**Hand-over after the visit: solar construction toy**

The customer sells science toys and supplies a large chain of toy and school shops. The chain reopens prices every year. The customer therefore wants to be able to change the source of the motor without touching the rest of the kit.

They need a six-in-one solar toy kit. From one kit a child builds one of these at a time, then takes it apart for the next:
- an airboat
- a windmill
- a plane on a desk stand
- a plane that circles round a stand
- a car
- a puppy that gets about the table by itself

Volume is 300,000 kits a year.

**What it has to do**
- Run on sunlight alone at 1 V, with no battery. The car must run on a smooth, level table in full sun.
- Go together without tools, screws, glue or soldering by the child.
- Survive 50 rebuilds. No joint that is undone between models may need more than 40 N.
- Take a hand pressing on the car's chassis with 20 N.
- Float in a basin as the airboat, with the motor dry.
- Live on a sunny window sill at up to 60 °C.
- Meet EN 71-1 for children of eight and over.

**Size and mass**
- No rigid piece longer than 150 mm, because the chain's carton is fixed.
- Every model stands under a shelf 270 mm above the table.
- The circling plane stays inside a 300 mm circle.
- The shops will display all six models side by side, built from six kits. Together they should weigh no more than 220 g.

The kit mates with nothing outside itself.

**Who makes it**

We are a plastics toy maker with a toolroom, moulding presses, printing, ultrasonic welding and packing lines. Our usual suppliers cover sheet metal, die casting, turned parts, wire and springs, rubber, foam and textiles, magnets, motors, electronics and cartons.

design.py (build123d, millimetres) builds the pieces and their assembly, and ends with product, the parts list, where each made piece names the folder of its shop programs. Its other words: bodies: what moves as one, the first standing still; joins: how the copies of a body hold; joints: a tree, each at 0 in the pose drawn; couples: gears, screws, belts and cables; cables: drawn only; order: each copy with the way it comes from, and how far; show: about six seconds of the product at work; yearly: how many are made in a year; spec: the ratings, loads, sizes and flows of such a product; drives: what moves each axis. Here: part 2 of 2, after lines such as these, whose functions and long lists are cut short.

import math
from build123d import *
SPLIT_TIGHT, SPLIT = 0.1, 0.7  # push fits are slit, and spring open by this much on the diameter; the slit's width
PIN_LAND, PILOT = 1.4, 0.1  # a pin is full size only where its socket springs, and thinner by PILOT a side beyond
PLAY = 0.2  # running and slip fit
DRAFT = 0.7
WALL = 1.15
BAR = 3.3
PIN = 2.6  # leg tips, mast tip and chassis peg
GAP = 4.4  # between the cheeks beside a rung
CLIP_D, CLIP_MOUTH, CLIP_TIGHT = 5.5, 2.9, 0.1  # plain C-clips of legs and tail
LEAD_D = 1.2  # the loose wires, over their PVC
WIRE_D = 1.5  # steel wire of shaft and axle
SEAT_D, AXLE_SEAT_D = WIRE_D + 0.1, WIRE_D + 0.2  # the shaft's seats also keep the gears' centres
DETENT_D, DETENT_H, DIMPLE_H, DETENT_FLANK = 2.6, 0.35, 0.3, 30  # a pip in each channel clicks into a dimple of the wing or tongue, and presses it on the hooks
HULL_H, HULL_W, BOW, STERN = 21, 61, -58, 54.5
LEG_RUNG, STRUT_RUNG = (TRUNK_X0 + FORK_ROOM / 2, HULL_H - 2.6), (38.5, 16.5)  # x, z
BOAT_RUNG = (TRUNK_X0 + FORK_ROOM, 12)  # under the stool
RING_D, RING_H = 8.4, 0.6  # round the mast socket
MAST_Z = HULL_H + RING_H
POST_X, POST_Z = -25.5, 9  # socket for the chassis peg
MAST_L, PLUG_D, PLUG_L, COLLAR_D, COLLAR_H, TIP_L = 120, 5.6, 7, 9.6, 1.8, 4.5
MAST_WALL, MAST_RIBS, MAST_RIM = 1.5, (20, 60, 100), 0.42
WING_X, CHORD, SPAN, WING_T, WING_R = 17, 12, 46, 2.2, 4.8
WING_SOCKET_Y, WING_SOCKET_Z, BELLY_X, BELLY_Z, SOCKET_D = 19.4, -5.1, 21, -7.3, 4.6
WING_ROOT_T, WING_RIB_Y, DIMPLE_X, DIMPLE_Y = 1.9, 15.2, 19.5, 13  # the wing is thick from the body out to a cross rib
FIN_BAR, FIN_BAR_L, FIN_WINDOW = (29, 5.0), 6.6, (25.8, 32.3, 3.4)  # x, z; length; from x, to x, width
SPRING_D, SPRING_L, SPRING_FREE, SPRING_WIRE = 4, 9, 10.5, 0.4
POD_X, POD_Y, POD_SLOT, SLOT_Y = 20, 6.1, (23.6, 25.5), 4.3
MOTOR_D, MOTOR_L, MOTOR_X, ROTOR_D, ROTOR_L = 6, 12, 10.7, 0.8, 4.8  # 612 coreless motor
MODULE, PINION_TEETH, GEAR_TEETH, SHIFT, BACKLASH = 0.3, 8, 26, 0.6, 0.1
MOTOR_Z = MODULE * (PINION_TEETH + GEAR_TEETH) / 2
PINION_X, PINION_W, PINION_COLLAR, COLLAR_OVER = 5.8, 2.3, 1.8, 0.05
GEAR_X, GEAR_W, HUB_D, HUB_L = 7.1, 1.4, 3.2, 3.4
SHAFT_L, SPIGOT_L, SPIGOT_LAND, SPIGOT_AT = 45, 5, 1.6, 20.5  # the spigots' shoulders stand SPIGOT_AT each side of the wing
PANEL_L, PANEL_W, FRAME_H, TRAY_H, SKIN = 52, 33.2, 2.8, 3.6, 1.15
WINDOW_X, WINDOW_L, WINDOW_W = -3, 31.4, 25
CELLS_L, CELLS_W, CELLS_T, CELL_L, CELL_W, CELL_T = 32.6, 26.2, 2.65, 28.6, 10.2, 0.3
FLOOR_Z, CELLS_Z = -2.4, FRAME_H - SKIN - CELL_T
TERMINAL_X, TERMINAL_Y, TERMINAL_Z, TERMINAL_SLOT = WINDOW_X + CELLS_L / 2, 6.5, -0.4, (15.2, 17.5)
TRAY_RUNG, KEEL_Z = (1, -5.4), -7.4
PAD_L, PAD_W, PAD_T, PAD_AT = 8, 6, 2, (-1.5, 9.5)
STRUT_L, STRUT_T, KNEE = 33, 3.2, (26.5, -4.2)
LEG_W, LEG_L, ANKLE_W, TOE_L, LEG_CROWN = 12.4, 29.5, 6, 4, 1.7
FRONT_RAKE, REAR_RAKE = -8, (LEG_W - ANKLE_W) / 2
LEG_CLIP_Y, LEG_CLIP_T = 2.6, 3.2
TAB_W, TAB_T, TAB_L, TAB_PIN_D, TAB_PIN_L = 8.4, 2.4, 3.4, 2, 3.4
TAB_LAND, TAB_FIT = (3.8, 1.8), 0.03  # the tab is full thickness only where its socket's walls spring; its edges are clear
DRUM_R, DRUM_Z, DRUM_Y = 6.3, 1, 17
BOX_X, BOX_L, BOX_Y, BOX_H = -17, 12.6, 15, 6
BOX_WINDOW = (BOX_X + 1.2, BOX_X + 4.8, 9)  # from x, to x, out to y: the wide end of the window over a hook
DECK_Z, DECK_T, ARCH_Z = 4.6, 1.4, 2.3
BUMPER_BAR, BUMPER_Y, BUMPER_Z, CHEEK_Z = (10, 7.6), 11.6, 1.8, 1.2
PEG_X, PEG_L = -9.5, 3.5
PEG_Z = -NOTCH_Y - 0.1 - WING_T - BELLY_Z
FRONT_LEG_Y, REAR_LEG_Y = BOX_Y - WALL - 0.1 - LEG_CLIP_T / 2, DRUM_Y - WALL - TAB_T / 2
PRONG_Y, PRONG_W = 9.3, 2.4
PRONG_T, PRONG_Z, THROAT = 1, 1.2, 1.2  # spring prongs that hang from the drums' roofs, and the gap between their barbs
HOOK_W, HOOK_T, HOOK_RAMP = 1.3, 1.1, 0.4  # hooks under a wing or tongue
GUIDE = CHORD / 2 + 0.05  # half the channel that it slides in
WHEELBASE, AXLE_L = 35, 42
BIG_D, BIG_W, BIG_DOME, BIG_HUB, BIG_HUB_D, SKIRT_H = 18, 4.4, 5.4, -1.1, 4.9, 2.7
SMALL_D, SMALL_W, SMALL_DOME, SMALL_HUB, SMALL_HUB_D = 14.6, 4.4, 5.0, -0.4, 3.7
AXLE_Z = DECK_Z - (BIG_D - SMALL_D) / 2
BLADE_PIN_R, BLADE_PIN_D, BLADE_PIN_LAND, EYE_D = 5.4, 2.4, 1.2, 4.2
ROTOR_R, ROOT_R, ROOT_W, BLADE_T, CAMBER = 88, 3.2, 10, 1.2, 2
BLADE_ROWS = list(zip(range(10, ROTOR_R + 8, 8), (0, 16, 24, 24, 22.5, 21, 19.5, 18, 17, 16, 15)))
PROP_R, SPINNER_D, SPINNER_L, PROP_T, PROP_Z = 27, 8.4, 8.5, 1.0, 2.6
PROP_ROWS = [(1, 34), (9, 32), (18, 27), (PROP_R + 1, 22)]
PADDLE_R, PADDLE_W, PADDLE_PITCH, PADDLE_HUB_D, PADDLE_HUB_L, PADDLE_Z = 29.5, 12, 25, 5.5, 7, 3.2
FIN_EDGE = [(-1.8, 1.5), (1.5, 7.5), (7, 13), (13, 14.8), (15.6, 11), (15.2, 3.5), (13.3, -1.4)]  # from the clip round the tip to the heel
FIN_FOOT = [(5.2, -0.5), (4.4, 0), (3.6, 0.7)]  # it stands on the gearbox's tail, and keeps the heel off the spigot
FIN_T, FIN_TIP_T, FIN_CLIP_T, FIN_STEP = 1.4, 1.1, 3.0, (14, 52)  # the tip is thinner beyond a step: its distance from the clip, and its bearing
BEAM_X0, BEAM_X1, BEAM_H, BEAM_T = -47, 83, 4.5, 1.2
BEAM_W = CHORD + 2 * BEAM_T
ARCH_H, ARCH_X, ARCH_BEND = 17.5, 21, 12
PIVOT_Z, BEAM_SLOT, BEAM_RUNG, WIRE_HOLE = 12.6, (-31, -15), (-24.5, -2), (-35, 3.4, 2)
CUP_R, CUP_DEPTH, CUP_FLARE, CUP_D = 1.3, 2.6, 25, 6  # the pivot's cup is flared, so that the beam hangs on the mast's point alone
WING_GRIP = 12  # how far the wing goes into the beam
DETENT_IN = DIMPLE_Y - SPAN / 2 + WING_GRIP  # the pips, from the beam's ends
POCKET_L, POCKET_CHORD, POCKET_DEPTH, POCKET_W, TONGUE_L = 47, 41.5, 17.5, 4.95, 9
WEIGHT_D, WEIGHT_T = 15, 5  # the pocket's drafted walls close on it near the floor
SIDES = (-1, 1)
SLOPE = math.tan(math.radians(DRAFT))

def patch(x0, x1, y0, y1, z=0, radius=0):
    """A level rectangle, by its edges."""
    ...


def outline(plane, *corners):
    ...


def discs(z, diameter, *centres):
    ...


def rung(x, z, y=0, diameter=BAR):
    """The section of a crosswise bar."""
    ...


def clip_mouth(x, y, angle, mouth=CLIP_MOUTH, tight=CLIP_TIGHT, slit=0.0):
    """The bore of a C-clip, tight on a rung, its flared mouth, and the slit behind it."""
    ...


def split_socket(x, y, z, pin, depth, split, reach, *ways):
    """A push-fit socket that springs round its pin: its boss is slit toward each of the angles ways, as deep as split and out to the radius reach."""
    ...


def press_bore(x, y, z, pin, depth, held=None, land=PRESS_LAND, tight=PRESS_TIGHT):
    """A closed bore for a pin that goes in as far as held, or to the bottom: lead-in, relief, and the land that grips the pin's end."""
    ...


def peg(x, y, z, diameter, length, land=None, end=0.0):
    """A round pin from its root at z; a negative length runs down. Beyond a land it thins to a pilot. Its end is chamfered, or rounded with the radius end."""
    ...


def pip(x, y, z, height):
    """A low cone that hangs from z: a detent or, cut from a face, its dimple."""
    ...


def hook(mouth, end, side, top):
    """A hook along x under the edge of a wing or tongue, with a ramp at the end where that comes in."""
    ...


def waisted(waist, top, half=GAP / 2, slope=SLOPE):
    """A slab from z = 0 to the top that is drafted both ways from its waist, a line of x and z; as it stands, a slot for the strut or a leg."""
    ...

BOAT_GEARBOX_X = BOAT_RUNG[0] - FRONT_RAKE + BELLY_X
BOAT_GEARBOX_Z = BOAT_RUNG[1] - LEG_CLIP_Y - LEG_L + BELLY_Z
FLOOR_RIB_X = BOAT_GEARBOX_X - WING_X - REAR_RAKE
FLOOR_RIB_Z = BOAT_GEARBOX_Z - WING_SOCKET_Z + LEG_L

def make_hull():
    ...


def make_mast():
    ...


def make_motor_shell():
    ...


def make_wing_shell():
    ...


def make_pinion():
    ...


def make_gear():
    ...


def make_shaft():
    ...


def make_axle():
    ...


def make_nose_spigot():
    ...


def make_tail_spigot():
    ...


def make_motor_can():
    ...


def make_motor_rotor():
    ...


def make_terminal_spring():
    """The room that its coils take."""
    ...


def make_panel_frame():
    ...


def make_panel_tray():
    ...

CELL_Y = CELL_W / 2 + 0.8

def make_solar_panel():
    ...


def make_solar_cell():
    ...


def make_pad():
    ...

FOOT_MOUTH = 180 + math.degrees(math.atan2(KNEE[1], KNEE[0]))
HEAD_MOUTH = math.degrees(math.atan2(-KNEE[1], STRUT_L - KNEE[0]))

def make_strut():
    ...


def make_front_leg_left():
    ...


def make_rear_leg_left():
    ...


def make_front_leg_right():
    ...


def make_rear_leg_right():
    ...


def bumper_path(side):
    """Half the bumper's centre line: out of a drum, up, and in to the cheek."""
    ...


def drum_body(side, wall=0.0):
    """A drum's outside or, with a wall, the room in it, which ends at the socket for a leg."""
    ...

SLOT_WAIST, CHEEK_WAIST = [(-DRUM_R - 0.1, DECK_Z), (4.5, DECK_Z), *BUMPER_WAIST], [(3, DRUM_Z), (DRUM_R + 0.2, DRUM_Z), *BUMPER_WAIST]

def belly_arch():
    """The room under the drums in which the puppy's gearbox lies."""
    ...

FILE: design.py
def make_chassis():
    x0, x1, guide, half = BOX_X - BOX_L / 2, BOX_X + BOX_L / 2, GUIDE, GAP / 2
    bar_x, bar_z = BUMPER_BAR
    socket_y, top, seat = REAR_LEG_Y - (TAB_T - SPLIT_TIGHT) / 2, bar_z + 3, AXLE_SEAT_D / 2
    with BuildPart() as cheeks:
        with BuildSketch(Plane.XZ):
            with BuildLine():
                ThreePointArc((bar_x + 2.5, bar_z), (bar_x + 0.4, bar_z + 2.45), (bar_x - 1.7, bar_z + 1.8))
                Polyline((bar_x - 1.7, bar_z + 1.8), (3.6, 5.6), (DRUM_R - 0.8, CHEEK_Z), (bar_x + 0.4, CHEEK_Z), (bar_x + 2.5, bar_z))
            make_face()
        extrude(amount=GAP, both=True)
        add(waisted(CHEEK_WAIST, top, half + WALL + 0.1, -SLOPE), mode=Mode.INTERSECT)
    with BuildPart() as chassis:
        add(cheeks.part)
        for side in SIDES:
            across = (0, side, 0)
            with BuildPart():
                add(drum_body(side))
                add(drum_body(side, WALL), mode=Mode.SUBTRACT)
                # socket for a rear leg's tab and pin
                tab = (-TAB_FIT - TAB_W / 2, TAB_W / 2 + TAB_FIT, side * socket_y, side * (socket_y + TAB_T - SPLIT_TIGHT))
                extrude(patch(*tab), TAB_L + 0.4, mode=Mode.SUBTRACT)
                extrude(patch(*tab, 0.9), -1, taper=-8, mode=Mode.SUBTRACT)
                add(press_bore(0, side * REAR_LEG_Y, TAB_L + 0.4, TAB_PIN_D, 5, TAB_PIN_L - 0.4, 0.8), mode=Mode.SUBTRACT)
                # the axle, with its wheels on, clicks into slots from below, past two spring prongs beside a window
                roof, barb = DRUM_Z + DRUM_R - WALL / 2, AXLE_Z - WIRE_D / 2
                prong = [(seat, roof), (seat, barb + 0.4), (THROAT / 2, barb), (THROAT / 2, barb - 0.2),
                         (seat + 0.15, PRONG_Z), (seat + PRONG_T, PRONG_Z), (seat + PRONG_T + 0.15, roof)]
                with BuildPart():
                    for jaw in SIDES:
                        extrude(outline(Plane.XZ.offset(-side * PRONG_Y), *[(jaw * x, z) for x, z in prong]), PRONG_W / 2, both=True)
                    extrude(patch(-3, 3, side * (PRONG_Y - PRONG_W / 2), side * (PRONG_Y + PRONG_W / 2), roof), -roof, taper=DRAFT, mode=Mode.INTERSECT)
                extrude(patch(-seat, seat, side * (PRONG_Y - PRONG_W / 2), side * (PRONG_Y + PRONG_W / 2), AXLE_Z), 9, taper=-DRAFT, mode=Mode.SUBTRACT)
                for y0, y1 in ((0, half + WALL + 0.5), (socket_y - WALL - 0.5, DRUM_Y + 1)):
                    with BuildSketch(Plane.XZ.offset(-side * y0)) as slot:
                        with Locations((0, AXLE_Z)):
                            Circle(seat)
                        add(outline(Plane.XY, (-seat, AXLE_Z), (-seat - 0.1, 0), (seat + 0.1, 0), (seat, AXLE_Z)))
                    extrude(slot.sketch, y1 - y0, dir=across, mode=Mode.SUBTRACT)
            # a box with a rung for a front leg's clip
            with BuildPart() as box:
                extrude(patch(x0, x1, -BOX_Y, BOX_Y, 0, 1.4), BOX_H, taper=DRAFT)
                fillet(box.edges().group_by(Axis.Z)[-1], 1.2)
                split(bisect_by=Plane.XZ, keep=Keep.TOP if side < 0 else Keep.BOTTOM)
                # the wing's guide, straight only as deep as the wing is thick
                under = DECK_Z - WING_T - 0.2
                way = [(guide, DECK_Z), (guide, under), (guide + 0.06, 0), (-guide - 0.06, 0), (-guide, under), (-guide, DECK_Z)]
                extrude(outline(Plane.YZ.offset(BOX_X), *way), BOX_L, both=True, mode=Mode.SUBTRACT)
                extrude(patch(x0 + WALL, x1 - WALL, side * (guide + WALL + 0.1), side * (FRONT_LEG_Y - LEG_CLIP_T / 2 - 1.25)), BOX_H - WALL, taper=DRAFT, mode=Mode.SUBTRACT)
                clip_y = (side * (FRONT_LEG_Y - LEG_CLIP_T / 2 - 0.15), side * (FRONT_LEG_Y + LEG_CLIP_T / 2 + 0.1))
                extrude(patch(x0 + WALL, x1 - WALL, *clip_y), BOX_H - WALL, taper=DRAFT, mode=Mode.SUBTRACT)
                extrude(patch(BOX_X - 1.8, BOX_X + 1.8, *clip_y, LEG_CLIP_Y), BOX_H, taper=-DRAFT, mode=Mode.SUBTRACT)
                extrude(rung(BOX_X, LEG_CLIP_Y, side * FRONT_LEG_Y), LEG_CLIP_T / 2 + 0.4, both=True)
        add(waisted(SLOT_WAIST, top), mode=Mode.SUBTRACT)
        # the bumper, whose middle is the strut's rung
        for side in SIDES:
            path = bumper_path(side)
            with BuildSketch(Plane(path @ 0, z_dir=path % 0)) as tube:
                Circle(BAR / 2 - 0.05)
            sweep(tube.sketch, path)
        extrude(rung(bar_x, bar_z), half + WALL / 2, both=True)
        # deck, with a window between the drums and one over each hook
        extrude(patch(x1 - 2, -3.6, -guide, guide, DECK_Z), DECK_T)
        extrude(patch(2.2, 4.2, -half - 0.5, half + 0.5, DECK_Z - 0.6), DECK_T)
        for side in SIDES:
            gusset = [(0.05 - DRUM_R, 1.2), (0.05 - DRUM_R, DECK_Z + 0.2), (-4.3, DECK_Z + 0.2), (-5.7, 1.5)]
            extrude(outline(Plane.XZ.offset(-side * (half + 0.2)), *gusset), guide - half - 0.2, dir=(0, side, 0))
            extrude(patch(BOX_X - 3.8, BOX_X + 3.8, side * (guide - HOOK_W - 0.1), side * (guide + 0.03), DECK_Z - WING_T), 5, taper=-DRAFT, mode=Mode.SUBTRACT)
            extrude(patch(*BOX_WINDOW[:2], side * (guide - 0.5), side * BOX_WINDOW[2], DECK_Z), 2, taper=-DRAFT, mode=Mode.SUBTRACT)
            add(hook(BOX_X - 3.6, BOX_X + 3.6, side, DECK_Z - WING_T))
        add(pip(DIMPLE_Y - WHEELBASE, WING_X - DIMPLE_X, DECK_Z, DETENT_H))
        extrude(discs(DECK_Z, SOCKET_D - 0.4, (PEG_X, 0)), PEG_Z - DECK_Z, taper=DRAFT)
        add(peg(PEG_X, 0, PEG_Z, PIN, -PEG_L, PIN_LAND))
        add(belly_arch(), mode=Mode.SUBTRACT)
    return chassis.part


# Wheels, blades, propellers and tail

def wheel(diameter, width, dome, hub, boss, hole):
    """A rim, a sunken web with three holes, and a domed hub of the radius boss for a blind bore."""
    r = diameter / 2
    ring, crown, web = r - 2.5, 0.48 * r, width - 1.7
    with BuildPart() as part:
        with BuildSketch(Plane.XZ) as section:
            with BuildLine():
                Polyline((crown, web), (ring - 0.5, web), (ring, width), (r, width), (r, 0), (r - WALL, 0), (r - WALL - 0.05, web - WALL))
                Polyline((r - WALL - 0.05, web - WALL), (crown - 0.3, web - WALL), (boss + 0.06, web - 0.2), (boss, hub), (0, hub), (0, dome))
                TangentArc((0, dome), (crown, web), tangent=(1, 0))
            make_face()
            fillet(section.vertices().filter_by_position(Axis.Y, width - 0.01, width + 0.01).sort_by(Axis.X)[-1], 1.5)
            fillet(section.vertices().filter_by_position(Axis.Y, width - 0.01, width + 0.01).sort_by(Axis.X)[0], 0.6)
        revolve(section.sketch, Axis.Z)
        # three ribs, low at the hub so that it can spring
        rib = outline(Plane.XZ, (boss - 0.3, web - 0.5), (r - 1, 0.3), (r - 0.7, 0.3), (r - 0.7, web - 0.1), (boss - 0.3, web - 0.1))
        for place in PolarLocations(0, 3, 30):
            extrude(place * rib, 0.45, both=True)
        with BuildSketch() as holes:
            with PolarLocations((crown + ring) / 2, 3, 60):
                RectangleRounded(*hole, min(hole) * 0.4)
        extrude(holes.sketch, dome, mode=Mode.SUBTRACT)
    return part.part


def make_large_wheel():
    r = BIG_D / 2
    with BuildPart() as part:
        add(wheel(BIG_D, BIG_W, BIG_DOME, BIG_HUB, BIG_HUB_D / 2, (3.2, 2.7)))
        # the hub's wall is thick enough to fill, and so takes a second slit to spring
        add(split_socket(0, 0, BIG_HUB, BAR, SPIGOT_L + 0.2, 3.6, BIG_HUB_D / 2 + 0.2, 0, 180), mode=Mode.SUBTRACT)
        # a skirt in three parts keys the windmill's blades, and three pins hold them
        with BuildSketch() as skirt:
            Circle(r)
            Circle(r - WALL, mode=Mode.SUBTRACT)
            with PolarLocations(r, 3):
                Rectangle(r, ROOT_W + PLAY, mode=Mode.SUBTRACT)
        extrude(skirt.sketch, -SKIRT_H, taper=DRAFT)
        for place in PolarLocations(BLADE_PIN_R, 3).locations:
            x, y, _ = place.position
            extrude(discs(0, BLADE_PIN_D + 0.6, (x, y)), BIG_W - 2.3, taper=-DRAFT)
            add(peg(x, y, 0, BLADE_PIN_D, -SKIRT_H, BLADE_PIN_LAND))
        fillet([e for e in part.edges().filter_by(GeomType.CIRCLE).filter_by_position(Axis.Z, -0.01, 0.01) if e.radius < BLADE_PIN_D * 0.55], 0.2)
    return part.part


def make_small_wheel():
    with BuildPart() as part:
        add(wheel(SMALL_D, SMALL_W, SMALL_DOME, SMALL_HUB, SMALL_HUB_D / 2, (2.9, 1.8)))
        add(press_bore(0, 0, SMALL_HUB, WIRE_D, AXLE_L / 2 - DRUM_Y - 0.3), mode=Mode.SUBTRACT)
    return part.part


def vane(rows, z, above, below, reach=13, camber=0.0):
    """A twisted sheet along x through the height z, pitched as the rows say; its faces lie above and below its middle."""
    sections = []
    for r, pitch in rows:
        rise, bow = -reach * math.tan(math.radians(pitch)), camber * pitch / 25
        with BuildSketch(Plane.YZ.offset(r)) as sketch:
            with BuildLine():
                for level in (z + above, z - below):
                    Bezier((-reach, level - rise - bow), (0, level + bow), (reach, level + rise - bow))
                for side in SIDES:
                    Line((side * reach, z + above + side * rise - bow), (side * reach, z - below + side * rise - bow))
            make_face()
        sections.append(sketch.sketch)
    with BuildPart() as sheet:
        loft(sections)
    return sheet.part


BLADE_Z = BLADE_T / 2 - SKIRT_H


def make_blade():
    half, tip = ROOT_W / 2, 4.6
    with BuildPart() as blade:
        with BuildSketch() as plan:
            with BuildLine():
                Polyline((11, half), (ROOT_R + 1, half), (ROOT_R, 2), (ROOT_R, -2), (ROOT_R + 1, -half), (ROTOR_R - 6, -half))
                Spline((ROTOR_R - 6, -half), (ROTOR_R, tip - half), (ROTOR_R - 6, 2 * tip - half), tangents=[(1, 0), (-1, 0.09)])
                Spline((ROTOR_R - 6, 2 * tip - half), (55, 7.6), (32, 10.4), (23, 11), (16, 7.6), (11, half), tangents=[(-1, 0.09), (-1, -0.1)])
            make_face()
        extrude(plan.sketch, 12, both=True)
        with BuildPart(mode=Mode.INTERSECT):
            add(vane(BLADE_ROWS, BLADE_Z, BLADE_T / 2, BLADE_T / 2, camber=CAMBER))
            extrude(patch(ROOT_R - 1, BLADE_ROWS[0][0], -13, 13, -SKIRT_H), BLADE_T)
        # slit eye and spine, toward the wheel
        extrude(discs(BLADE_Z, EYE_D, (BLADE_PIN_R, 0)), -BLADE_Z)
        spine = [(BLADE_PIN_R + 1.4, BLADE_Z), (26, BLADE_Z), (26, BLADE_Z + 0.3), (14, -0.05), (BLADE_PIN_R + 1.4, -0.05)]
        extrude(outline(Plane.XZ, *spine), 0.5, both=True)
        add(split_socket(BLADE_PIN_R, 0, 0, BLADE_PIN_D, -SKIRT_H, SKIRT_H, EYE_D / 2 + 0.8, 90, -90), mode=Mode.SUBTRACT)
    return blade.part


def make_propeller():
    r = SPINNER_D / 2
    with BuildPart() as blade:
        with BuildSketch() as plan:
            with BuildLine():
                for side in SIDES:
                    Spline((2, side * 1.3), (7, side * 2.6), (15, side * 3.7), (23, side * 2.5), (PROP_R, 0), tangents=[(1, side * 0.3), (0, -side)])
                Line((2, -1.3), (2, 1.3))
            make_face()
        extrude(plan.sketch, 12, both=True)
        add(vane(PROP_ROWS, PROP_Z, PROP_T / 2 + 0.05, PROP_T / 2 + 0.05, 6), mode=Mode.INTERSECT)
    with BuildPart() as propeller:
        with BuildSketch(Plane.XZ) as spinner:
            with BuildLine():
                Bezier((r - 0.03, 2 * PROP_Z - 0.9), (r - 0.07, SPINNER_L - 1.8), (0.45 * r, SPINNER_L), (0, SPINNER_L))
                Polyline((0, SPINNER_L), (0, 0), (r - 0.3, 0), (r - 0.04, 0.3), (r, PROP_Z), (r - 0.03, 2 * PROP_Z - 0.9))
            make_face()
        revolve(spinner.sketch, Axis.Z)
        with PolarLocations(0, 2):
            add(blade.part)
        # the spinner is cored out round its socket, which then can spring
        boss, cored = BAR / 2 + 0.85, SPIGOT_L - 0.8
        revolve(outline(Plane.XZ, (boss, 0), (r - 0.9, 0), (r - 0.98, cored), (boss + 0.08, cored)), Axis.Z, mode=Mode.SUBTRACT)
        add(split_socket(0, 0, 0, BAR, SPIGOT_L + 0.3, cored, boss + 0.3, 90, -90), mode=Mode.SUBTRACT)
    return propeller.part


PADDLE_ROWS = [(1, PADDLE_PITCH), (PADDLE_R + 1, PADDLE_PITCH)]


def paddle_socket():
    return split_socket(0, 0, 0, BAR, SPIGOT_L + 0.6, SPIGOT_L, PADDLE_HUB_D / 2 + 0.3, 90, -90)


def make_paddle_propeller():
    half = PADDLE_W / 2
    with BuildPart() as paddle:
        with BuildSketch() as plan:
            add(outline(Plane.XY, (1.6, -1.4), (5.5, -half), (PADDLE_R, -half), (PADDLE_R - 1.2, half), (4.2, half), (1.6, 1.4)))
            fillet(plan.vertices().filter_by_position(Axis.X, 3, PADDLE_R), 1.5)
        extrude(plan.sketch, 12, both=True)
        add(vane(PADDLE_ROWS, PADDLE_Z, PROP_T / 2 + 0.05, PROP_T / 2 + 0.05, 8), mode=Mode.INTERSECT)
    with BuildPart() as propeller:
        extrude(discs(0, PADDLE_HUB_D, (0, 0)), PADDLE_HUB_L, taper=DRAFT)
        fillet(propeller.edges().sort_by(Axis.Z)[-1], 1.2)
        with PolarLocations(0, 2):
            add(paddle.part)
        add(paddle_socket(), mode=Mode.SUBTRACT)
    return propeller.part


def make_tail():
    """Origin in its clip, whose mouth opens toward -y."""
    with BuildPart() as tail:
        with BuildSketch() as plate:
            with BuildLine():
                Spline(*FIN_EDGE)
                Polyline(FIN_EDGE[-1], *FIN_FOOT, (2, 1.8), FIN_EDGE[0])
            make_face()
        extrude(plate.sketch, FIN_T / 2, both=True)
        for side in SIDES:
            extrude(Rot(0, 0, FIN_STEP[1]) * patch(FIN_STEP[0], 2 * FIN_STEP[0], -FIN_STEP[0], FIN_STEP[0], side * FIN_TIP_T / 2), side * FIN_T, mode=Mode.SUBTRACT)
        extrude(discs(0, CLIP_D, (0, 0)), FIN_CLIP_T / 2, both=True)
        extrude(clip_mouth(0, 0, -90), FIN_CLIP_T, both=True, mode=Mode.SUBTRACT)
    return tail.part


# Beam, weight pocket and balance weight

def beam_line(depth, over=0.0):
    """The beam's side line, at a depth under its top."""
    steep = math.atan2(ARCH_H, ARCH_X)
    knee, apex = ARCH_X - depth * math.tan(steep / 2), ARCH_H - depth / math.cos(steep)
    line = Wire.make_polygon([(BEAM_X0 - over, -depth), (-knee, -depth), (0, apex), (knee, -depth), (BEAM_X1 + over, -depth)], close=False)
    line = line.fillet_2d(ARCH_BEND - depth, [v for v in line.vertices() if abs(v.X) < 0.1])
    return line.fillet_2d(ARCH_BEND + depth, [v for v in line.vertices() if abs(abs(v.X) - knee) < 0.01])


def beam_side(top, bottom, over=0.0):
    """The band between two depths under the beam's top."""
    with BuildSketch(Plane.XZ) as sketch:
        with BuildLine():
            for depth in (top, bottom):
                add(beam_line(depth, over))
            for x in (BEAM_X0 - over, BEAM_X1 + over):
                Line((x, -top), (x, -bottom))
        make_face()
    return sketch.sketch


def drafted(half, x0, x1, low=-BEAM_H - 1, high=ARCH_H):
    """A bar along x that is 2 x half wide at the height of a wing, and narrows upward."""
    at = lambda z: half - SLOPE * (z + BEAM_T + WING_T / 2)
    with BuildPart() as bar:
        extrude(outline(Plane.YZ.offset(x0), (-at(low), low), (at(low), low), (at(high), high), (-at(high), high)), x1 - x0, dir=(1, 0, 0))
    return bar.part


BEAM_HOOKS = [(BEAM_X0 + 2.5, BEAM_X0 + 7), (BEAM_X1 - 2.5, BEAM_X1 - 7)]  # each from its ramp inward


def make_beam():
    guide, half = GUIDE, GAP / 2
    with BuildPart() as room:
        extrude(beam_side(BEAM_T, BEAM_H + 1, 1), BEAM_W, both=True)
        add(drafted(guide, BEAM_X0 - 2, BEAM_X1 + 2, -BEAM_H - 2), mode=Mode.INTERSECT)
        # cheeks for the rung, and a stop for the wing
        with BuildPart(mode=Mode.SUBTRACT):
            extrude(beam_side(0.5, BEAM_H), BEAM_W, both=True)
            extrude(patch(BEAM_SLOT[0] - WALL, BEAM_SLOT[1] + WALL, -half - WALL, half + WALL, -BEAM_H - 1), ARCH_H, taper=-DRAFT, mode=Mode.INTERSECT)
        extrude(patch(BEAM_X1 - WING_GRIP - BEAM_T, BEAM_X1 - WING_GRIP, -2.5, 2.5), -BEAM_T - WING_T, mode=Mode.SUBTRACT)
    with BuildPart() as beam:
        extrude(beam_side(0, BEAM_H), BEAM_W, both=True)
        add(drafted(BEAM_W / 2, BEAM_X0 - 1, BEAM_X1 + 1), mode=Mode.INTERSECT)
        tops = [f for f in beam.faces() if f.normal_at().Z > 0.5]
        fillet([e for f in tops for e in f.edges() if abs(e.center().Y) > guide], 0.8)
        add(room.part, mode=Mode.SUBTRACT)
        extrude(discs(PIVOT_Z - CUP_DEPTH, CUP_D, (0, 0)), CUP_DEPTH + 0.3, taper=-DRAFT)
        with BuildSketch(Plane.XZ) as cup:
            flare = math.radians(CUP_FLARE)
            rim = (CUP_R / math.cos(flare) + (CUP_DEPTH - CUP_R) * math.tan(flare), PIVOT_Z - CUP_DEPTH)
            blend = (CUP_R * math.cos(flare), PIVOT_Z - CUP_R + CUP_R * math.sin(flare))
            with BuildLine():
                TangentArc((0, PIVOT_Z), blend, tangent=(1, 0))
                Polyline(blend, rim, (0, rim[1]), (0, PIVOT_Z))
            make_face()
        revolve(cup.sketch, Axis.Z, mode=Mode.SUBTRACT)
        for depth in (ARCH_H, -BEAM_H):
            extrude(patch(*BEAM_SLOT, -half, half, BEAM_RUNG[1]), depth, taper=-DRAFT, mode=Mode.SUBTRACT)
        extrude(rung(*BEAM_RUNG), half + 0.5, both=True)
        x, y, d = WIRE_HOLE
        extrude(discs(0, d, (x, -y), (x, y)), BEAM_H, both=True, mode=Mode.SUBTRACT)
        for side in SIDES:
            for ends in BEAM_HOOKS:
                extrude(patch(min(ends) - 0.2, max(ends) + 0.2, side * (guide - HOOK_W - 0.8), side * (guide + 0.03), -BEAM_T - WING_T), BEAM_H, taper=-DRAFT, mode=Mode.SUBTRACT)
                add(hook(*ends, side, -BEAM_T - WING_T))
        add(pip(BEAM_X0 + DETENT_IN, 0, -BEAM_T, DETENT_H))
        add(pip(BEAM_X1 - DETENT_IN, DIMPLE_X - WING_X, -BEAM_T, DETENT_H))
    return beam.part


def pocket_body(wall, top):
    """The round-bottomed slot for the balance weight, grown by a wall."""
    radius = (POCKET_CHORD ** 2 / 4 + POCKET_DEPTH ** 2) / (2 * POCKET_DEPTH)
    wide = lambda z: POCKET_W / 2 + wall + SLOPE * (z + POCKET_DEPTH)
    low = -POCKET_DEPTH - wall - 1
    with BuildPart() as body:
        extrude(rung(-POCKET_L / 2, radius - POCKET_DEPTH, 0, 2 * (radius + wall)), BEAM_W, both=True)
        extrude(outline(Plane.YZ, (-wide(low), low), (wide(low), low), (wide(top), top), (-wide(top), top)), POCKET_L + 1, dir=(-1, 0, 0), mode=Mode.INTERSECT)
        if wall:
            fillet(body.edges().group_by(Axis.Z)[0], 1)
    return body.part


def make_weight_pocket():
    """Origin on the beam's end, level with its top."""
    half, deep = BEAM_W / 2, BEAM_T + WING_T
    with BuildPart() as pocket:
        with BuildSketch() as plate:
            add(patch(-POCKET_L, 0, -half, half))
            fillet(plate.vertices().group_by(Axis.X)[0], 3)
        extrude(plate.sketch, -deep)
        fillet([e for e in pocket.edges().group_by(Axis.Z)[-1] if e.center().X < -1], 0.8)
        extrude(patch(BEAM_T - POCKET_L, -BEAM_T, BEAM_T - half, half - BEAM_T, -BEAM_T, 1.8), -deep, mode=Mode.SUBTRACT)
        add(pocket_body(BEAM_T, -0.5))
        add(pocket_body(0, 1), mode=Mode.SUBTRACT)
        with BuildSketch(Plane.XY.offset(-BEAM_T)) as tongue:
            add(patch(0, TONGUE_L, -CHORD / 2, CHORD / 2))
            chamfer(tongue.vertices().group_by(Axis.X)[-1], 1)
        extrude(tongue.sketch, -WING_T)
        extrude(patch(0, TONGUE_L - 1.5, 1.6 - CHORD / 2, CHORD / 2 - 1.6, -2 * BEAM_T), -WING_T, mode=Mode.SUBTRACT)
        add(pip(DETENT_IN, 0, -BEAM_T, DIMPLE_H), mode=Mode.SUBTRACT)
    return pocket.part


def make_balance_weight():
    with BuildPart() as weight:
        Cylinder(WEIGHT_D / 2, WEIGHT_T)
        chamfer(weight.edges().filter_by(GeomType.CIRCLE), 0.3)
    return weight.part


# The six models. Each has a frame of its own on the table; every place below is worked out from it.

MODELS = ("revolving plane", "windmill", "desk plane", "airboat", "car", "puppy")
REVOLVER, WINDMILL, DESK, BOAT, CAR, PUPPY = MODELS
TABLE = {  # x, y, heading
    REVOLVER: (0, 0, 41), WINDMILL: (176, 326, 37), DESK: (-168, 138, 51), BOAT: (-85, 480, 41), CAR: (-64, -155, -32), PUPPY: (116, -158, 25)}
POSE = {  # the strut's lift and the panel's tilt (nose down), and the shaft's angle
    REVOLVER: (44, 0, 22), WINDMILL: (12, 0, 14), DESK: (9, 0, 12), BOAT: (16, 12, 45), CAR: (14.5, 16, 0), PUPPY: (14.5, 30, -110)}
BEAM_ANGLE, WINDMILL_YAW = -75, 18

ALONG_X, UPRIGHT, INVERTED, ABOUT = Rot(0, 90, 0), Rot(90, 0, 0), Rot(-90, 0, 0), Rot(0, 0, 180)
stand = {model: Pos(x, y, 0) * Rot(0, 0, heading) for model, (x, y, heading) in TABLE.items()}
stand[BOAT] *= Pos(0, 0, RING_H)  # it lies on the ring of its mast socket
hull_at = {model: stand[model] for model in (REVOLVER, WINDMILL, DESK)}
hull_at[BOAT] = stand[BOAT] * Pos(0, 0, HULL_H) * Rot(180, 0, 0)
mast_at = {model: stand[model] * Pos(0, 0, MAST_Z) for model in (REVOLVER, WINDMILL)}
beam_at = mast_at[REVOLVER] * Pos(0, 0, MAST_L + TIP_L - PIVOT_Z) * Rot(0, 0, BEAM_ANGLE)
chassis_at = {
    BOAT: stand[BOAT] * Pos(POST_X + PEG_X, 0, HULL_H - POST_Z - PEG_Z) * ABOUT,
    CAR: stand[CAR] * Pos(0, 0, BIG_D / 2 - DECK_Z),
    PUPPY: stand[PUPPY] * Pos(0, 0, LEG_L + TOE_L)}
gearbox_at = {
    REVOLVER: beam_at * Pos(BEAM_X1 - WING_GRIP + SPAN / 2, -WING_X, -BEAM_T) * Rot(0, 0, 90),
    WINDMILL: mast_at[WINDMILL] * Rot(0, 0, WINDMILL_YAW) * Pos(-BELLY_X, 0, MAST_L - BELLY_Z),
    DESK: stand[DESK] * Pos(LEG_RUNG[0] + FRONT_RAKE - BELLY_X, 0, LEG_RUNG[1] + LEG_CLIP_Y + LEG_L - BELLY_Z),
    BOAT: stand[BOAT] * Pos(BOAT_GEARBOX_X, 0, HULL_H - BOAT_GEARBOX_Z) * ABOUT,
    CAR: chassis_at[CAR] * Pos(-WHEELBASE, WING_X, DECK_Z) * Rot(0, 0, -90),
    PUPPY: chassis_at[PUPPY] * Pos(PEG_X + BELLY_X, 0, PEG_Z + BELLY_Z) * Rot(0, 180, 0)}
motor_at = {model: at * Pos(MOTOR_X, 0, MOTOR_Z) * ALONG_X for model, at in gearbox_at.items()}
nose_at = {model: at * Pos(WING_X - SPIGOT_AT, 0, 0) * Rot(0, -90, 0) * Rot(0, 0, POSE[model][2]) for model, at in gearbox_at.items()}
tail_end_at = {model: at * Pos(WING_X + SPIGOT_AT, 0, 0) * ALONG_X for model, at in gearbox_at.items()}
hub_at = nose_at[WINDMILL] * Pos(0, 0, -BIG_HUB)
axle_at = chassis_at[CAR] * Pos(0, 0, AXLE_Z)

# The strut's foot: x is the way the strut leans. On a chassis the panel's nose points back along the strut, but for the puppy's.
foot_at = {model: stand[model] * Pos(STRUT_RUNG[0], 0, STRUT_RUNG[1]) for model in (WINDMILL, DESK)}
foot_at[REVOLVER] = beam_at * Pos(BEAM_RUNG[0], 0, BEAM_RUNG[1])
foot_at |= {model: at * Pos(BUMPER_BAR[0], 0, BUMPER_BAR[1]) * ABOUT for model, at in chassis_at.items()}
strut_at = {model: foot_at[model] * Rot(0, -POSE[model][0], 0) * UPRIGHT for model in MODELS}
strut_at[REVOLVER] *= Pos(STRUT_L, 0, 0) * ABOUT  # on the beam the strut stands on its cranked end
head_at = {model: foot_at[model] * Rot(0, -lift, 0) * Pos(STRUT_L, 0, 0) * Rot(0, lift, 0 if model in (BOAT, CAR) else 180) for model, (lift, _, _) in POSE.items()}
module_at = {model: head_at[model] * Rot(0, -POSE[model][1], 0) * Pos(-TRAY_RUNG[0], 0, -TRAY_RUNG[1]) for model in MODELS}

boat_leg = lambda side: stand[BOAT] * Pos(FLOOR_RIB_X, side * WING_SOCKET_Y, HULL_H - FLOOR_RIB_Z)
weight_z = WEIGHT_D / 2 - POCKET_DEPTH

if __name__ == "__main__":
    hull, mast, beam, weight_pocket, balance_weight, chassis, strut = make_hull(), make_mast(), make_beam(), make_weight_pocket(), make_balance_weight(), make_chassis(), make_strut()
    motor_shell, wing_shell, motor_can, motor_rotor = make_motor_shell(), make_wing_shell(), make_motor_can(), make_motor_rotor()
    pinion, gear, shaft, nose_spigot, tail_spigot = make_pinion(), make_gear(), make_shaft(), make_nose_spigot(), make_tail_spigot()
    panel_tray, panel_frame, solar_panel, solar_cell = make_panel_tray(), make_panel_frame(), make_solar_panel(), make_solar_cell()
    terminal_spring, pad, axle, large_wheel, small_wheel = make_terminal_spring(), make_pad(), make_axle(), make_large_wheel(), make_small_wheel()
    blade, propeller, paddle_propeller, tail = make_blade(), make_propeller(), make_paddle_propeller(), make_tail()
    front_leg_left, front_leg_right, rear_leg_left, rear_leg_right = make_front_leg_left(), make_front_leg_right(), make_rear_leg_left(), make_rear_leg_right()
    gearboxes, modules = list(gearbox_at.values()), list(module_at.values())
    assembly = Compound(children=[
        *[at * hull for at in hull_at.values()],  # Hull
        *[at * mast for at in mast_at.values()],  # Mast
        beam_at * beam,  # Beam-1
        beam_at * Pos(BEAM_X0, 0, 0) * weight_pocket,  # Weight pocket-1
        beam_at * Pos(BEAM_X0 - POCKET_L / 2, 0, weight_z) * UPRIGHT * balance_weight,  # Balance weight-1
        *[at * chassis for at in chassis_at.values()],  # Chassis
        *[at * motor_shell for at in gearboxes],  # Motor shell
        *[at * wing_shell for at in gearboxes],  # Wing shell
        *[at * motor_can for at in motor_at.values()],  # Motor can
        *[at * motor_rotor for at in motor_at.values()],  # Motor rotor
        *[at * Pos(PINION_X, 0, MOTOR_Z) * ALONG_X * pinion for at in gearboxes],  # Pinion
        *[at * Pos(GEAR_X, 0, 0) * ALONG_X * Rot(0, 0, 180 / GEAR_TEETH) * gear for at in gearboxes],  # Gear
        *[at * Pos(WING_X, 0, 0) * ALONG_X * shaft for at in gearboxes],  # Shaft
        *[at * nose_spigot for at in nose_at.values()],  # Nose spigot
        *[at * tail_spigot for at in tail_end_at.values()],  # Tail spigot
        *[at * Pos(POD_X, side * POD_Y, SPRING_D / 2) * ALONG_X * terminal_spring for at in gearboxes for side in SIDES],  # Terminal spring
        *[at * strut for at in strut_at.values()],  # Strut
        *[at * panel_tray for at in modules],  # Panel tray
        *[at * panel_frame for at in modules],  # Panel frame
        *[at * Pos(WINDOW_X, 0, FRAME_H - SKIN - CELLS_T) * solar_panel for at in modules],  # Solar panel
        *[at * Pos(WINDOW_X, side * CELL_Y, CELLS_Z) * solar_cell for at in modules for side in SIDES],  # Solar cell
        *[at * Pos(PAD_AT[0], side * PAD_AT[1], FLOOR_Z) * pad for at in modules for side in SIDES],  # Pad
        *[at * Pos(TERMINAL_X, side * TERMINAL_Y, TERMINAL_Z) * ALONG_X * terminal_spring for at in modules for side in SIDES],  # Terminal spring
        *[nose_at[model] * propeller for model in (REVOLVER, DESK)],  # Propeller
        nose_at[BOAT] * paddle_propeller,  # Paddle propeller-1
        *[gearbox_at[model] * Pos(FIN_BAR[0], 0, FIN_BAR[1]) * UPRIGHT * tail for model in (REVOLVER, DESK)],  # Tail
        nose_at[PUPPY] * Pos(0, 0, FIN_CLIP_T / 2) * tail,  # Tail-3
        hub_at * large_wheel,  # Large wheel-1
        *[at[CAR] * Pos(0, 0, -BIG_HUB) * large_wheel for at in (nose_at, tail_end_at)],  # Large wheel
        *[hub_at * Rot(0, 0, 120 * k) * blade for k in range(3)],  # Blade
        axle_at * UPRIGHT * axle,  # Axle-1
        *[axle_at * turn * Pos(0, 0, DRUM_Y + 0.3 - SMALL_HUB) * small_wheel for turn in (UPRIGHT, INVERTED)],  # Small wheel
        chassis_at[PUPPY] * Pos(BOX_X, -FRONT_LEG_Y, 0) * UPRIGHT * front_leg_left,  # Front leg left-1
        chassis_at[PUPPY] * Pos(BOX_X, FRONT_LEG_Y, 0) * ABOUT * UPRIGHT * front_leg_right,  # Front leg right-1
        stand[DESK] * Pos(LEG_RUNG[0], 0, LEG_RUNG[1] + LEG_CLIP_Y) * ABOUT * INVERTED * front_leg_right,  # Front leg right-2
        stand[BOAT] * Pos(BOAT_RUNG[0], 0, HULL_H - BOAT_RUNG[1] + LEG_CLIP_Y) * INVERTED * front_leg_right,  # Front leg right-3
        chassis_at[PUPPY] * Pos(0, -REAR_LEG_Y, 0) * UPRIGHT * rear_leg_left,  # Rear leg left-1
        boat_leg(1) * INVERTED * rear_leg_left,  # Rear leg left-2
        chassis_at[PUPPY] * Pos(0, REAR_LEG_Y, 0) * ABOUT * UPRIGHT * rear_leg_right,  # Rear leg right-1
        boat_leg(-1) * ABOUT * INVERTED * rear_leg_right,  # Rear leg right-2
    ])

WHITE, GREEN = "#f1f0ea plastic", "#0a9a48 plastic"
moulded = lambda name, finish, material="ABS": {"folder": name.lower().replace(" ", "_"), "material": material, "finish": finish}
pieces = {name: moulded(name, WHITE) for name in ("Hull", "Beam", "Weight pocket", "Chassis", "Motor shell", "Wing shell", "Nose spigot", "Tail spigot", "Strut", "Panel frame")}
pieces |= {name: moulded(name, GREEN) for name in ("Mast", "Panel tray", "Propeller", "Paddle propeller", "Tail", "Large wheel", "Small wheel", "Blade",
                                                   "Front leg left", "Front leg right", "Rear leg left", "Rear leg right")}
MOTOR, PANEL = "coreless DC motor 612, 1.2 V 12000 rpm 75 mA", "solar panel 1 V 75 mA, two cells in resin"
pieces |= {
    "Pinion": moulded("Pinion", "yellow plastic", "acetal (POM)"),
    "Gear": moulded("Gear", "white plastic", "acetal (POM)"),
    "Shaft": {"folder": "shaft", "material": "cold-heading steel C10C", "finish": "nickel"},
    "Axle": {"folder": "axle", "material": "cold-heading steel C10C", "finish": "nickel"},
    "Terminal spring": {"folder": "terminal_spring", "material": "spring steel", "finish": "tin"},
    "Pad": {"folder": "pad", "material": "foam", "finish": "white foam"},
    "Motor can": {"bought": MOTOR, "material": "steel", "finish": "nickel", "grams": 1.0},
    "Motor rotor": {"bought": MOTOR, "material": "steel", "finish": "steel", "grams": 0.3},
    "Solar panel": {"bought": PANEL, "material": "FR4", "finish": "#101018 plastic", "grams": 2.6},
    "Solar cell": {"bought": PANEL, "material": "glass", "finish": "#33297e plastic", "grams": 0.2},
    "Balance weight": {"folder": "balance_weight", "material": "cold-heading steel C10C", "finish": "nickel"}}


def point(at, x=0, y=0, z=0):
    return [round(v, 4) for v in (at * Pos(x, y, z)).position]


def way(at, x, y, z):
    return [round(v, 6) for v in ((at * Pos(x, y, z)).position - at.position).normalized()]


def put(copies, at=None, source=(0, 0, 1), travel=15):
    """A step of the assembly: the copies come from that side of the frame at."""
    step = {"put": copies if isinstance(copies, list) else [copies]}
    return step | {"from": way(at, *source), "travel": travel} if at else step


def hinge(name, on, at, axis, **more):
    return {"name": name, "type": "hinge", "on": on, "moves": name, "at": point(at), "axis": way(at, *axis), **more}


X, Y, Z, BACK, DOWN = (1, 0, 0), (0, 1, 0), (0, 0, 1), (-1, 0, 0), (0, 0, -1)
heading = lambda angle: (math.cos(math.radians(angle)), math.sin(math.radians(angle)), 0)
BLADES = ["Blade-1", "Blade-2", "Blade-3"]
ON_SHAFT = {REVOLVER: ["Propeller-1"], WINDMILL: ["Large wheel-1", *BLADES], DESK: ["Propeller-2"], BOAT: ["Paddle propeller-1"], CAR: ["Large wheel-2", "Large wheel-3"], PUPPY: ["Tail-3"]}
RUNG_OF = {REVOLVER: "Beam-1", WINDMILL: "Hull-2", DESK: "Hull-3", BOAT: "Chassis-1", CAR: "Chassis-2", PUPPY: "Chassis-3"}
# Each range runs until two pieces or the table meet: the struts have no stops of their own. On airboat and car the short wires reach to 60, where the
# panel stands at over 70 degrees to the table; beyond that they take the kit's long pair. Car (past 130) and puppy (past 80) tip over.
RANGES = {
    REVOLVER: ([-4, 73], [-33, 47]), WINDMILL: ([-18, 100], [-13, 65]), DESK: ([-15, 77], [-10, 58]),
    BOAT: ([-5, 88], [-61, 5]), CAR: ([-4, 168], [-25, 0]), PUPPY: ([-4, 214], [-46, 38])}

bodies = {"table": ["Hull-1"], "front axle": ["Axle-1", "Small wheel-1", "Small wheel-2"],
          "beam": ["Beam-1", "Weight pocket-1", "Balance weight-1", "Motor shell-1", "Wing shell-1", "Motor can-1", "Terminal spring-1", "Terminal spring-2", "Tail-1"]}

# The beam hangs on the mast's point, above its own centre of mass, and swings level; weight and strut trim it.
joints = [hinge("beam", "table", beam_at * Pos(0, 0, PIVOT_Z - CUP_R), Z, lifts_off=True) | {"type": "ball", "range": {"tilt": [-CUP_FLARE, CUP_FLARE], "lean": [-CUP_FLARE, CUP_FLARE]}},
          hinge("front axle", "table", axle_at, Y)]
joins, couples, drives, order = [], [], [], []

# What all six have in common: a gearbox and a solar module, built aside, and the strut's two hinges.
for n, model in enumerate(MODELS, 1):
    one = lambda piece: f"{piece}-{n}"
    two = lambda piece, skip=0: [f"{piece}-{skip + 2 * n - 1}", f"{piece}-{skip + 2 * n}"]
    box, module, carrier = gearbox_at[model], module_at[model], "beam" if model == REVOLVER else "table"
    panel_springs = two("Terminal spring", 2 * len(MODELS))
    bodies |= {
        f"{model} shaft": [one("Shaft"), one("Gear"), one("Nose spigot"), one("Tail spigot"), *ON_SHAFT[model]],
        f"{model} rotor": [one("Motor rotor"), one("Pinion")],
        f"{model} strut": [one("Strut")],
        f"{model} panel": [one("Panel tray"), one("Panel frame"), one("Solar panel"), *two("Solar cell"), *two("Pad"), *panel_springs]}
    joints += [
        hinge(f"{model} shaft", carrier, box * Pos(WING_X, 0, 0), X),
        hinge(f"{model} rotor", carrier, motor_at[model], Z),
        hinge(f"{model} strut", carrier, foot_at[model], (0, -1, 0), range=RANGES[model][0], holds_by=[one("Strut"), RUNG_OF[model]]),
        hinge(f"{model} panel", f"{model} strut", head_at[model], (0, -1, 0), range=RANGES[model][1], holds_by=[one("Strut"), one("Panel tray")])]
    couples.append({"follows": f"{model} rotor", "drive": f"{model} shaft", "ratio": -GEAR_TEETH / PINION_TEETH, "between": [one("Pinion"), one("Gear")]})
    # 0.07 mN m stalled and 10,000 rpm free at the panel's 1 V and 75 mA, through one stage of 3.25 that passes 85%
    drives.append({"joint": f"{model} shaft", "by": [one("Motor can"), one("Motor rotor")], "rated": 0.00015, "peak": 0.0002, "speed": 18000})
    joins += [[one(a), one(b), "press"] for a, b in (
        ("Pinion", "Motor rotor"), ("Gear", "Shaft"), ("Nose spigot", "Shaft"), ("Tail spigot", "Shaft"), ("Wing shell", "Motor shell"), ("Panel frame", "Panel tray"))]
    joins += [[one("Motor can"), one("Motor shell"), "snap"], *[[pad, one("Panel tray"), "glue"] for pad in two("Pad")]]
    joins += [[spring, one("Solar panel"), "solder"] for spring in panel_springs]
    joins += [[cell, one("Solar panel"), "glue"] for cell in two("Solar cell")]  # cast into the bought panel's resin
    order += [
        {"group": f"{model} motor", "steps": [put([one("Motor can"), one("Motor rotor")]), put(one("Pinion"), box, BACK, 6)]},
        {"group": f"{model} geared shaft", "steps": [put(one("Shaft")), put(one("Gear"), box, BACK, 16), put(one("Nose spigot"), box, BACK, 7), put(one("Tail spigot"), box, X, 7)]},
        {"group": f"{model} gearbox", "steps": [put(one("Motor shell")), put(f"@{model} motor", box, DOWN), put(two("Terminal spring"), box, DOWN),
                                                put(f"@{model} geared shaft", box, DOWN), put(one("Wing shell"), box, DOWN)]},
        {"group": f"{model} cells", "steps": [put([one("Solar panel"), *two("Solar cell")]), put(panel_springs, module, X, 5)]},
        {"group": f"{model} module", "steps": [put(one("Panel tray")), put(two("Pad"), module), put(f"@{model} cells", module), put(one("Panel frame"), module)]}]

# What is each model's own.
joins += [[a, b, "press"] for a, b in (
    ("Mast-1", "Hull-1"), ("Propeller-1", "Nose spigot-1"), ("Balance weight-1", "Weight pocket-1"),
    ("Mast-2", "Hull-2"), ("Wing shell-2", "Mast-2"), ("Large wheel-1", "Nose spigot-2"), *[(blade, "Large wheel-1") for blade in BLADES],
    ("Wing shell-3", "Front leg right-2"), ("Propeller-2", "Nose spigot-3"),
    ("Chassis-1", "Hull-4"), ("Rear leg left-2", "Hull-4"), ("Rear leg right-2", "Hull-4"), ("Paddle propeller-1", "Nose spigot-4"),
    *[("Wing shell-4", leg) for leg in ("Front leg right-3", "Rear leg left-2", "Rear leg right-2")],
    ("Small wheel-1", "Axle-1"), ("Small wheel-2", "Axle-1"), ("Large wheel-2", "Nose spigot-5"), ("Large wheel-3", "Tail spigot-5"),
    ("Wing shell-6", "Chassis-3"), ("Rear leg left-1", "Chassis-3"), ("Rear leg right-1", "Chassis-3"))]
joins.append(["Tail-3", "Nose spigot-6", "press"])  # its C-clip, pushed on endwise, grips by its own spring and not all round
joins += [[a, b, "snap"] for a, b in (
    ("Tail-1", "Motor shell-1"), ("Tail-2", "Motor shell-3"), ("Front leg right-2", "Hull-3"), ("Front leg right-3", "Hull-4"),
    ("Front leg left-1", "Chassis-3"), ("Front leg right-1", "Chassis-3"), ("Weight pocket-1", "Beam-1"), ("Wing shell-1", "Beam-1"), ("Wing shell-5", "Chassis-2"))]
# The strut's clips and the front axle snap in and then turn, so these joins lie between bodies
joins.append(["Axle-1", "Chassis-2", "snap"])
joins += [[f"Strut-{n}", other, "snap"] for n, model in enumerate(MODELS, 1) for other in (RUNG_OF[model], f"Panel tray-{n}")]
# What goes on a spigot, and the fin, are pushed on while the gearbox is in the hand, so that no mast's or leg's tip takes that force.
BUILD = {
    REVOLVER: [{"group": "flying plane", "steps": [put(f"@{REVOLVER} gearbox"), put("Tail-1", gearbox_at[REVOLVER]), put("Propeller-1", nose_at[REVOLVER])]},
               {"group": "counterweight", "steps": [put("Weight pocket-1"), put("Balance weight-1", beam_at, Z, 20)]},
               {"group": "arm", "steps": [put("Beam-1"), put("@counterweight", beam_at, BACK), put("@flying plane", beam_at, X)]},
               put("Hull-1"), put("Mast-1", stand[REVOLVER]), put("@arm", beam_at)],
    WINDMILL: [{"group": "rotor", "steps": [put("Large wheel-1"), put(BLADES, hub_at, DOWN)]},
               {"group": "head", "steps": [put(f"@{WINDMILL} gearbox"), put("@rotor", hub_at)]},
               put("Hull-2", stand[WINDMILL], Z, 30), put("Mast-2", stand[WINDMILL]), put("@head", stand[WINDMILL])],
    DESK: [{"group": "standing plane", "steps": [put(f"@{DESK} gearbox"), put("Tail-2", gearbox_at[DESK]), put("Propeller-2", nose_at[DESK])]},
           put("Hull-3", stand[DESK], Z, 30), put("Front leg right-2", stand[DESK]), put("@standing plane", stand[DESK])],
    BOAT: [{"group": "outboard", "steps": [put(f"@{BOAT} gearbox"), put("Paddle propeller-1", nose_at[BOAT])]},
           put("Hull-4", stand[BOAT], Z, 30), put("Chassis-1", stand[BOAT], Z, 20), put(["Front leg right-3", "Rear leg left-2", "Rear leg right-2"], stand[BOAT]),
           put("@outboard", stand[BOAT])],
    CAR: [{"group": "front wheels", "steps": [put("Axle-1"), put("Small wheel-1", axle_at, (0, -1, 0)), put("Small wheel-2", axle_at, Y)]},
          {"group": "rear wheels", "steps": [put(f"@{CAR} gearbox"), put("Large wheel-2", nose_at[CAR]), put("Large wheel-3", tail_end_at[CAR])]},
          {"group": "running gear", "steps": [put("Chassis-2"), put("@front wheels", axle_at, DOWN), put("@rear wheels", axle_at, BACK)]},
          put("@running gear", stand[CAR], Z, 30)],
    PUPPY: [{"group": "haunches", "steps": [put(f"@{PUPPY} gearbox"), put(["Rear leg left-1", "Rear leg right-1"], stand[PUPPY], X)]},
            {"group": "shoulders", "steps": [put("Chassis-3"), put(["Front leg left-1", "Front leg right-1"], stand[PUPPY], DOWN)]},
            {"group": "dog", "steps": [put("@haunches"), put("@shoulders", stand[PUPPY], Z, 40), put("Tail-3", nose_at[PUPPY])]}, put("@dog", stand[PUPPY], Z, 30)]}
for n, model in enumerate(MODELS, 1):
    foot, head = (HEAD_MOUTH, FOOT_MOUTH) if model == REVOLVER else (FOOT_MOUTH, HEAD_MOUTH)
    off_rung = [5 * v for v in way(strut_at[model], *heading(foot + 180))]
    order += [*BUILD[model], {"put": [f"Strut-{n}"], "path": [off_rung, [0, 0, 20]]}, put(f"@{model} module", strut_at[model], heading(head), 10)]

# Each model has one rail: its panel, 1 V and 75 mA even when shorted, so no fuse. Two wires join the panel's springs to the motor's springs, and
# the motor's red and black leads join those to its brushes. Windmill and revolving plane are wired crossed. There is no switch, driver or sensor:
# shade stops the motor.
# The wires are 90 long, and 230 on the two masts, with their bare ends; not all of their slack is drawn
cables, CROSSED = [], (REVOLVER, WINDMILL)
PANEL_SLOT_X, POD_SLOT_X, SPRING_R = sum(TERMINAL_SLOT) / 2, sum(POD_SLOT) / 2, SPRING_D / 2


def cable(d, finish, *stations):
    """Each station is a body, a frame, a place in that frame and the cable's direction there."""
    cables.append({"d": d, "finish": finish, "through": [[body, point(at, *place), way(at, *along)] for body, at, place, along in stations]})


def route(model, s):
    """The way of the wire from the panel's spring on the module's side s to the motor's spring: on the gearbox's side s or, crossed, on its other side."""
    panel, module, box = f"{model} panel", module_at[model], gearbox_at[model]
    carrier, pod = "beam" if model == REVOLVER else "table", -s if model in CROSSED else s
    frame = beam_at if model == REVOLVER else chassis_at[model] if model in (CAR, PUPPY) else stand[model]
    on = lambda x, y, z, along: (carrier, frame, (x, y, z), along)
    leave = lambda along=DOWN: (panel, module, (PANEL_SLOT_X, s * TERMINAL_Y, TERMINAL_Z - SPRING_R), along)
    from_below = (carrier, box, (POD_SLOT_X, pod * (POD_Y + 0.5), 0.05), Z)
    from_above = (carrier, box, (POD_SLOT_X, pod * POD_Y, SPRING_D), DOWN)
    y = -s  # the same side, seen from the beam or the upturned hull
    if model == REVOLVER:
        hole, side = WIRE_HOLE[1] * y, 4.7 * y
        return [leave(), on(-27, 8 * y, 13.5, (-1, 0, -0.3)), on(WIRE_HOLE[0], hole, 3, DOWN), on(WIRE_HOLE[0], hole, -1.5, DOWN), on(-29, side, -7, X),
                on(-14, side, 2, (1, 0, 0.8)), on(0, side, 10.5, X), on(13, side, 2.8, (1, 0, -0.8)), on(27, side, -2.6, X), on(54, side, -2.6, X),
                (carrier, box, (22 + y * 2, 23, -8), (0.1, -1, -0.2)), (carrier, box, (POD_SLOT_X + 1, y * 7 + 6, -9 + y * 1.3), (0, -1, 0)), from_below]
    if model == WINDMILL:
        notch = (1 + y) * LEAD_D / 2 + 0.1
        return [leave((0, s * 0.7, -1)), on(47, y * 17, 22.2, BACK), on(20, y * 7, 23.5, (-1, -y * 0.4, 0.15)),
                *[on(notch, 0, MAST_Z + z + past, Z) for z, past in zip(MAST_RIBS, (-1, 0, 1))], (carrier, box, (27, pod * 3.5, -14 - y), (0, pod * 0.5, 1)), from_below]
    if model == DESK:
        return [leave((0, s * 0.7, -1)), on(47, y * 14, 22.2, BACK), on(30 + 1.5 * y, 0, 31, (-0.8, s, 0.9)), on(19, s * 8, 44, (-0.4, 0, 1)), from_below]
    if model == BOAT and s < 0:
        return [leave(), on(9, -14, 17, (1, -0.5, 0)), on(20, -11, 26, (0.2, 0.7, 0.7)), on(20.5, 3, 33, (0.3, 1, 0.4)), from_below]
    if model == BOAT:
        return [leave(), on(3, -2, 17.5, (0.1, -1, -0.3)), on(12, -19, 15, (1, -0.3, 0.2)), on(24, -14.5, 29, (0.4, 0.5, 1)), from_below]
    if model == CAR and s > 0:  # the slack of both wires is tucked under the panel
        return [leave(), on(-34, -1, 17, (0.8, 1, -0.1)), on(-20, 13, 11.5, (1, 0.3, -0.4)), on(-11.5, 8, 8.5, (0, -1, -0.2)), on(-18, 2.5, 7.8, (-1, -0.5, 0.2)),
                on(-24, -4.5, 13.5, (-0.7, -0.8, 0.2)), (*from_above[:3], (0, -0.3, -1))]
    if model == CAR:
        return [leave((-0.4, 0, -1)), on(-30, 6.5, 16.5, (1, 0, -0.5)), on(-22.5, 11.5, 15, (0, 1, -0.1)), on(-30.5, 16.5, 15, BACK), on(-45, 4, 15, (-0.1, -1, 0)),
                on(-43, -4, 14.8, (0.3, -1, -0.5)), from_above]
    return [(panel, module, (PANEL_SLOT_X, s * TERMINAL_Y, TERMINAL_Z + SPRING_R), Z), (panel, module, (PANEL_SLOT_X + 8, s * 10, 10), (1, s * 0.3, -0.2)),
            (panel, module, (PANEL_SLOT_X + 12.5, s * 11, -3), (-0.4, 0, -1)), on(-8.6, s * 10.5, 5, DOWN), on(-11, s * 9.4, -0.7, (-0.9, -s * 0.1, -0.6)),
            (carrier, box, (POD_SLOT_X, s * (POD_Y + 1.3), 0.05), (0.1, -s * 0.7, 1))]


for model in MODELS:
    carrier, box, module = "beam" if model == REVOLVER else "table", gearbox_at[model], module_at[model]
    for s, lead, wire in zip(SIDES, ("red plastic", "black plastic"), (WHITE, GREEN)):
        cable(0.5, lead, (carrier, box, (MOTOR_X + MOTOR_L, s * 1.5, MOTOR_Z - 0.6), X), (carrier, box, (27, s * (POD_Y - SPRING_R), SPRING_R + 0.2), (0.6, s, -0.3)))
        cable(LEAD_D, wire, *route(model, s))
        if model in (REVOLVER, WINDMILL, DESK):  # the wire's bare end, which stands out of the spring that pinches it
            cable(0.5, "tin", (carrier, box, (POD_SLOT_X, s * POD_Y, SPRING_D - 0.1), Z), (carrier, box, (POD_SLOT_X + 2, s * (POD_Y + 1), 12.5), (0.8, s * 0.4, 1)))
        if model in (REVOLVER, BOAT, CAR):
            cable(0.5, "tin", (f"{model} panel", module, (PANEL_SLOT_X, s * 5.6, TERMINAL_Z + SPRING_R - 0.2), Z),
                  (f"{model} panel", module, (PANEL_SLOT_X + 4, s * 6.5, 11), (1, 0, 0.8)))

AIM = {f"{model} strut": 14 for model in MODELS if model != REVOLVER} | {f"{model} panel": tilt for model, tilt in zip(MODELS, (-20, 20, 20, -25, -22, -25))}
# Wired crossed, a shaft turns right and the plane's propeller pulls; wired straight it turns left, the paddles push and the car rolls forward.
TURNS = 4 * 360
RUN = {"beam.turn": -360, "front axle": round(TURNS * BIG_D / SMALL_D), **{f"{model} shaft": TURNS if model in CROSSED else -TURNS for model in MODELS}}

product = {
    "name": "6-in-1 solar robot kit", "yearly": 300000,  # kits; the table holds the used pieces of six
    "pieces": pieces, "bodies": bodies, "joins": joins, "joints": joints, "couples": couples, "drives": drives, "cables": cables, "order": order,
    "show": [{"move": AIM, "seconds": 1}, {"move": RUN, "seconds": 4.5, "steady": True}, {"move": dict.fromkeys(AIM, 0), "seconds": 0.8}],
    "spec": {"grams": 202, "volts": 1},
}
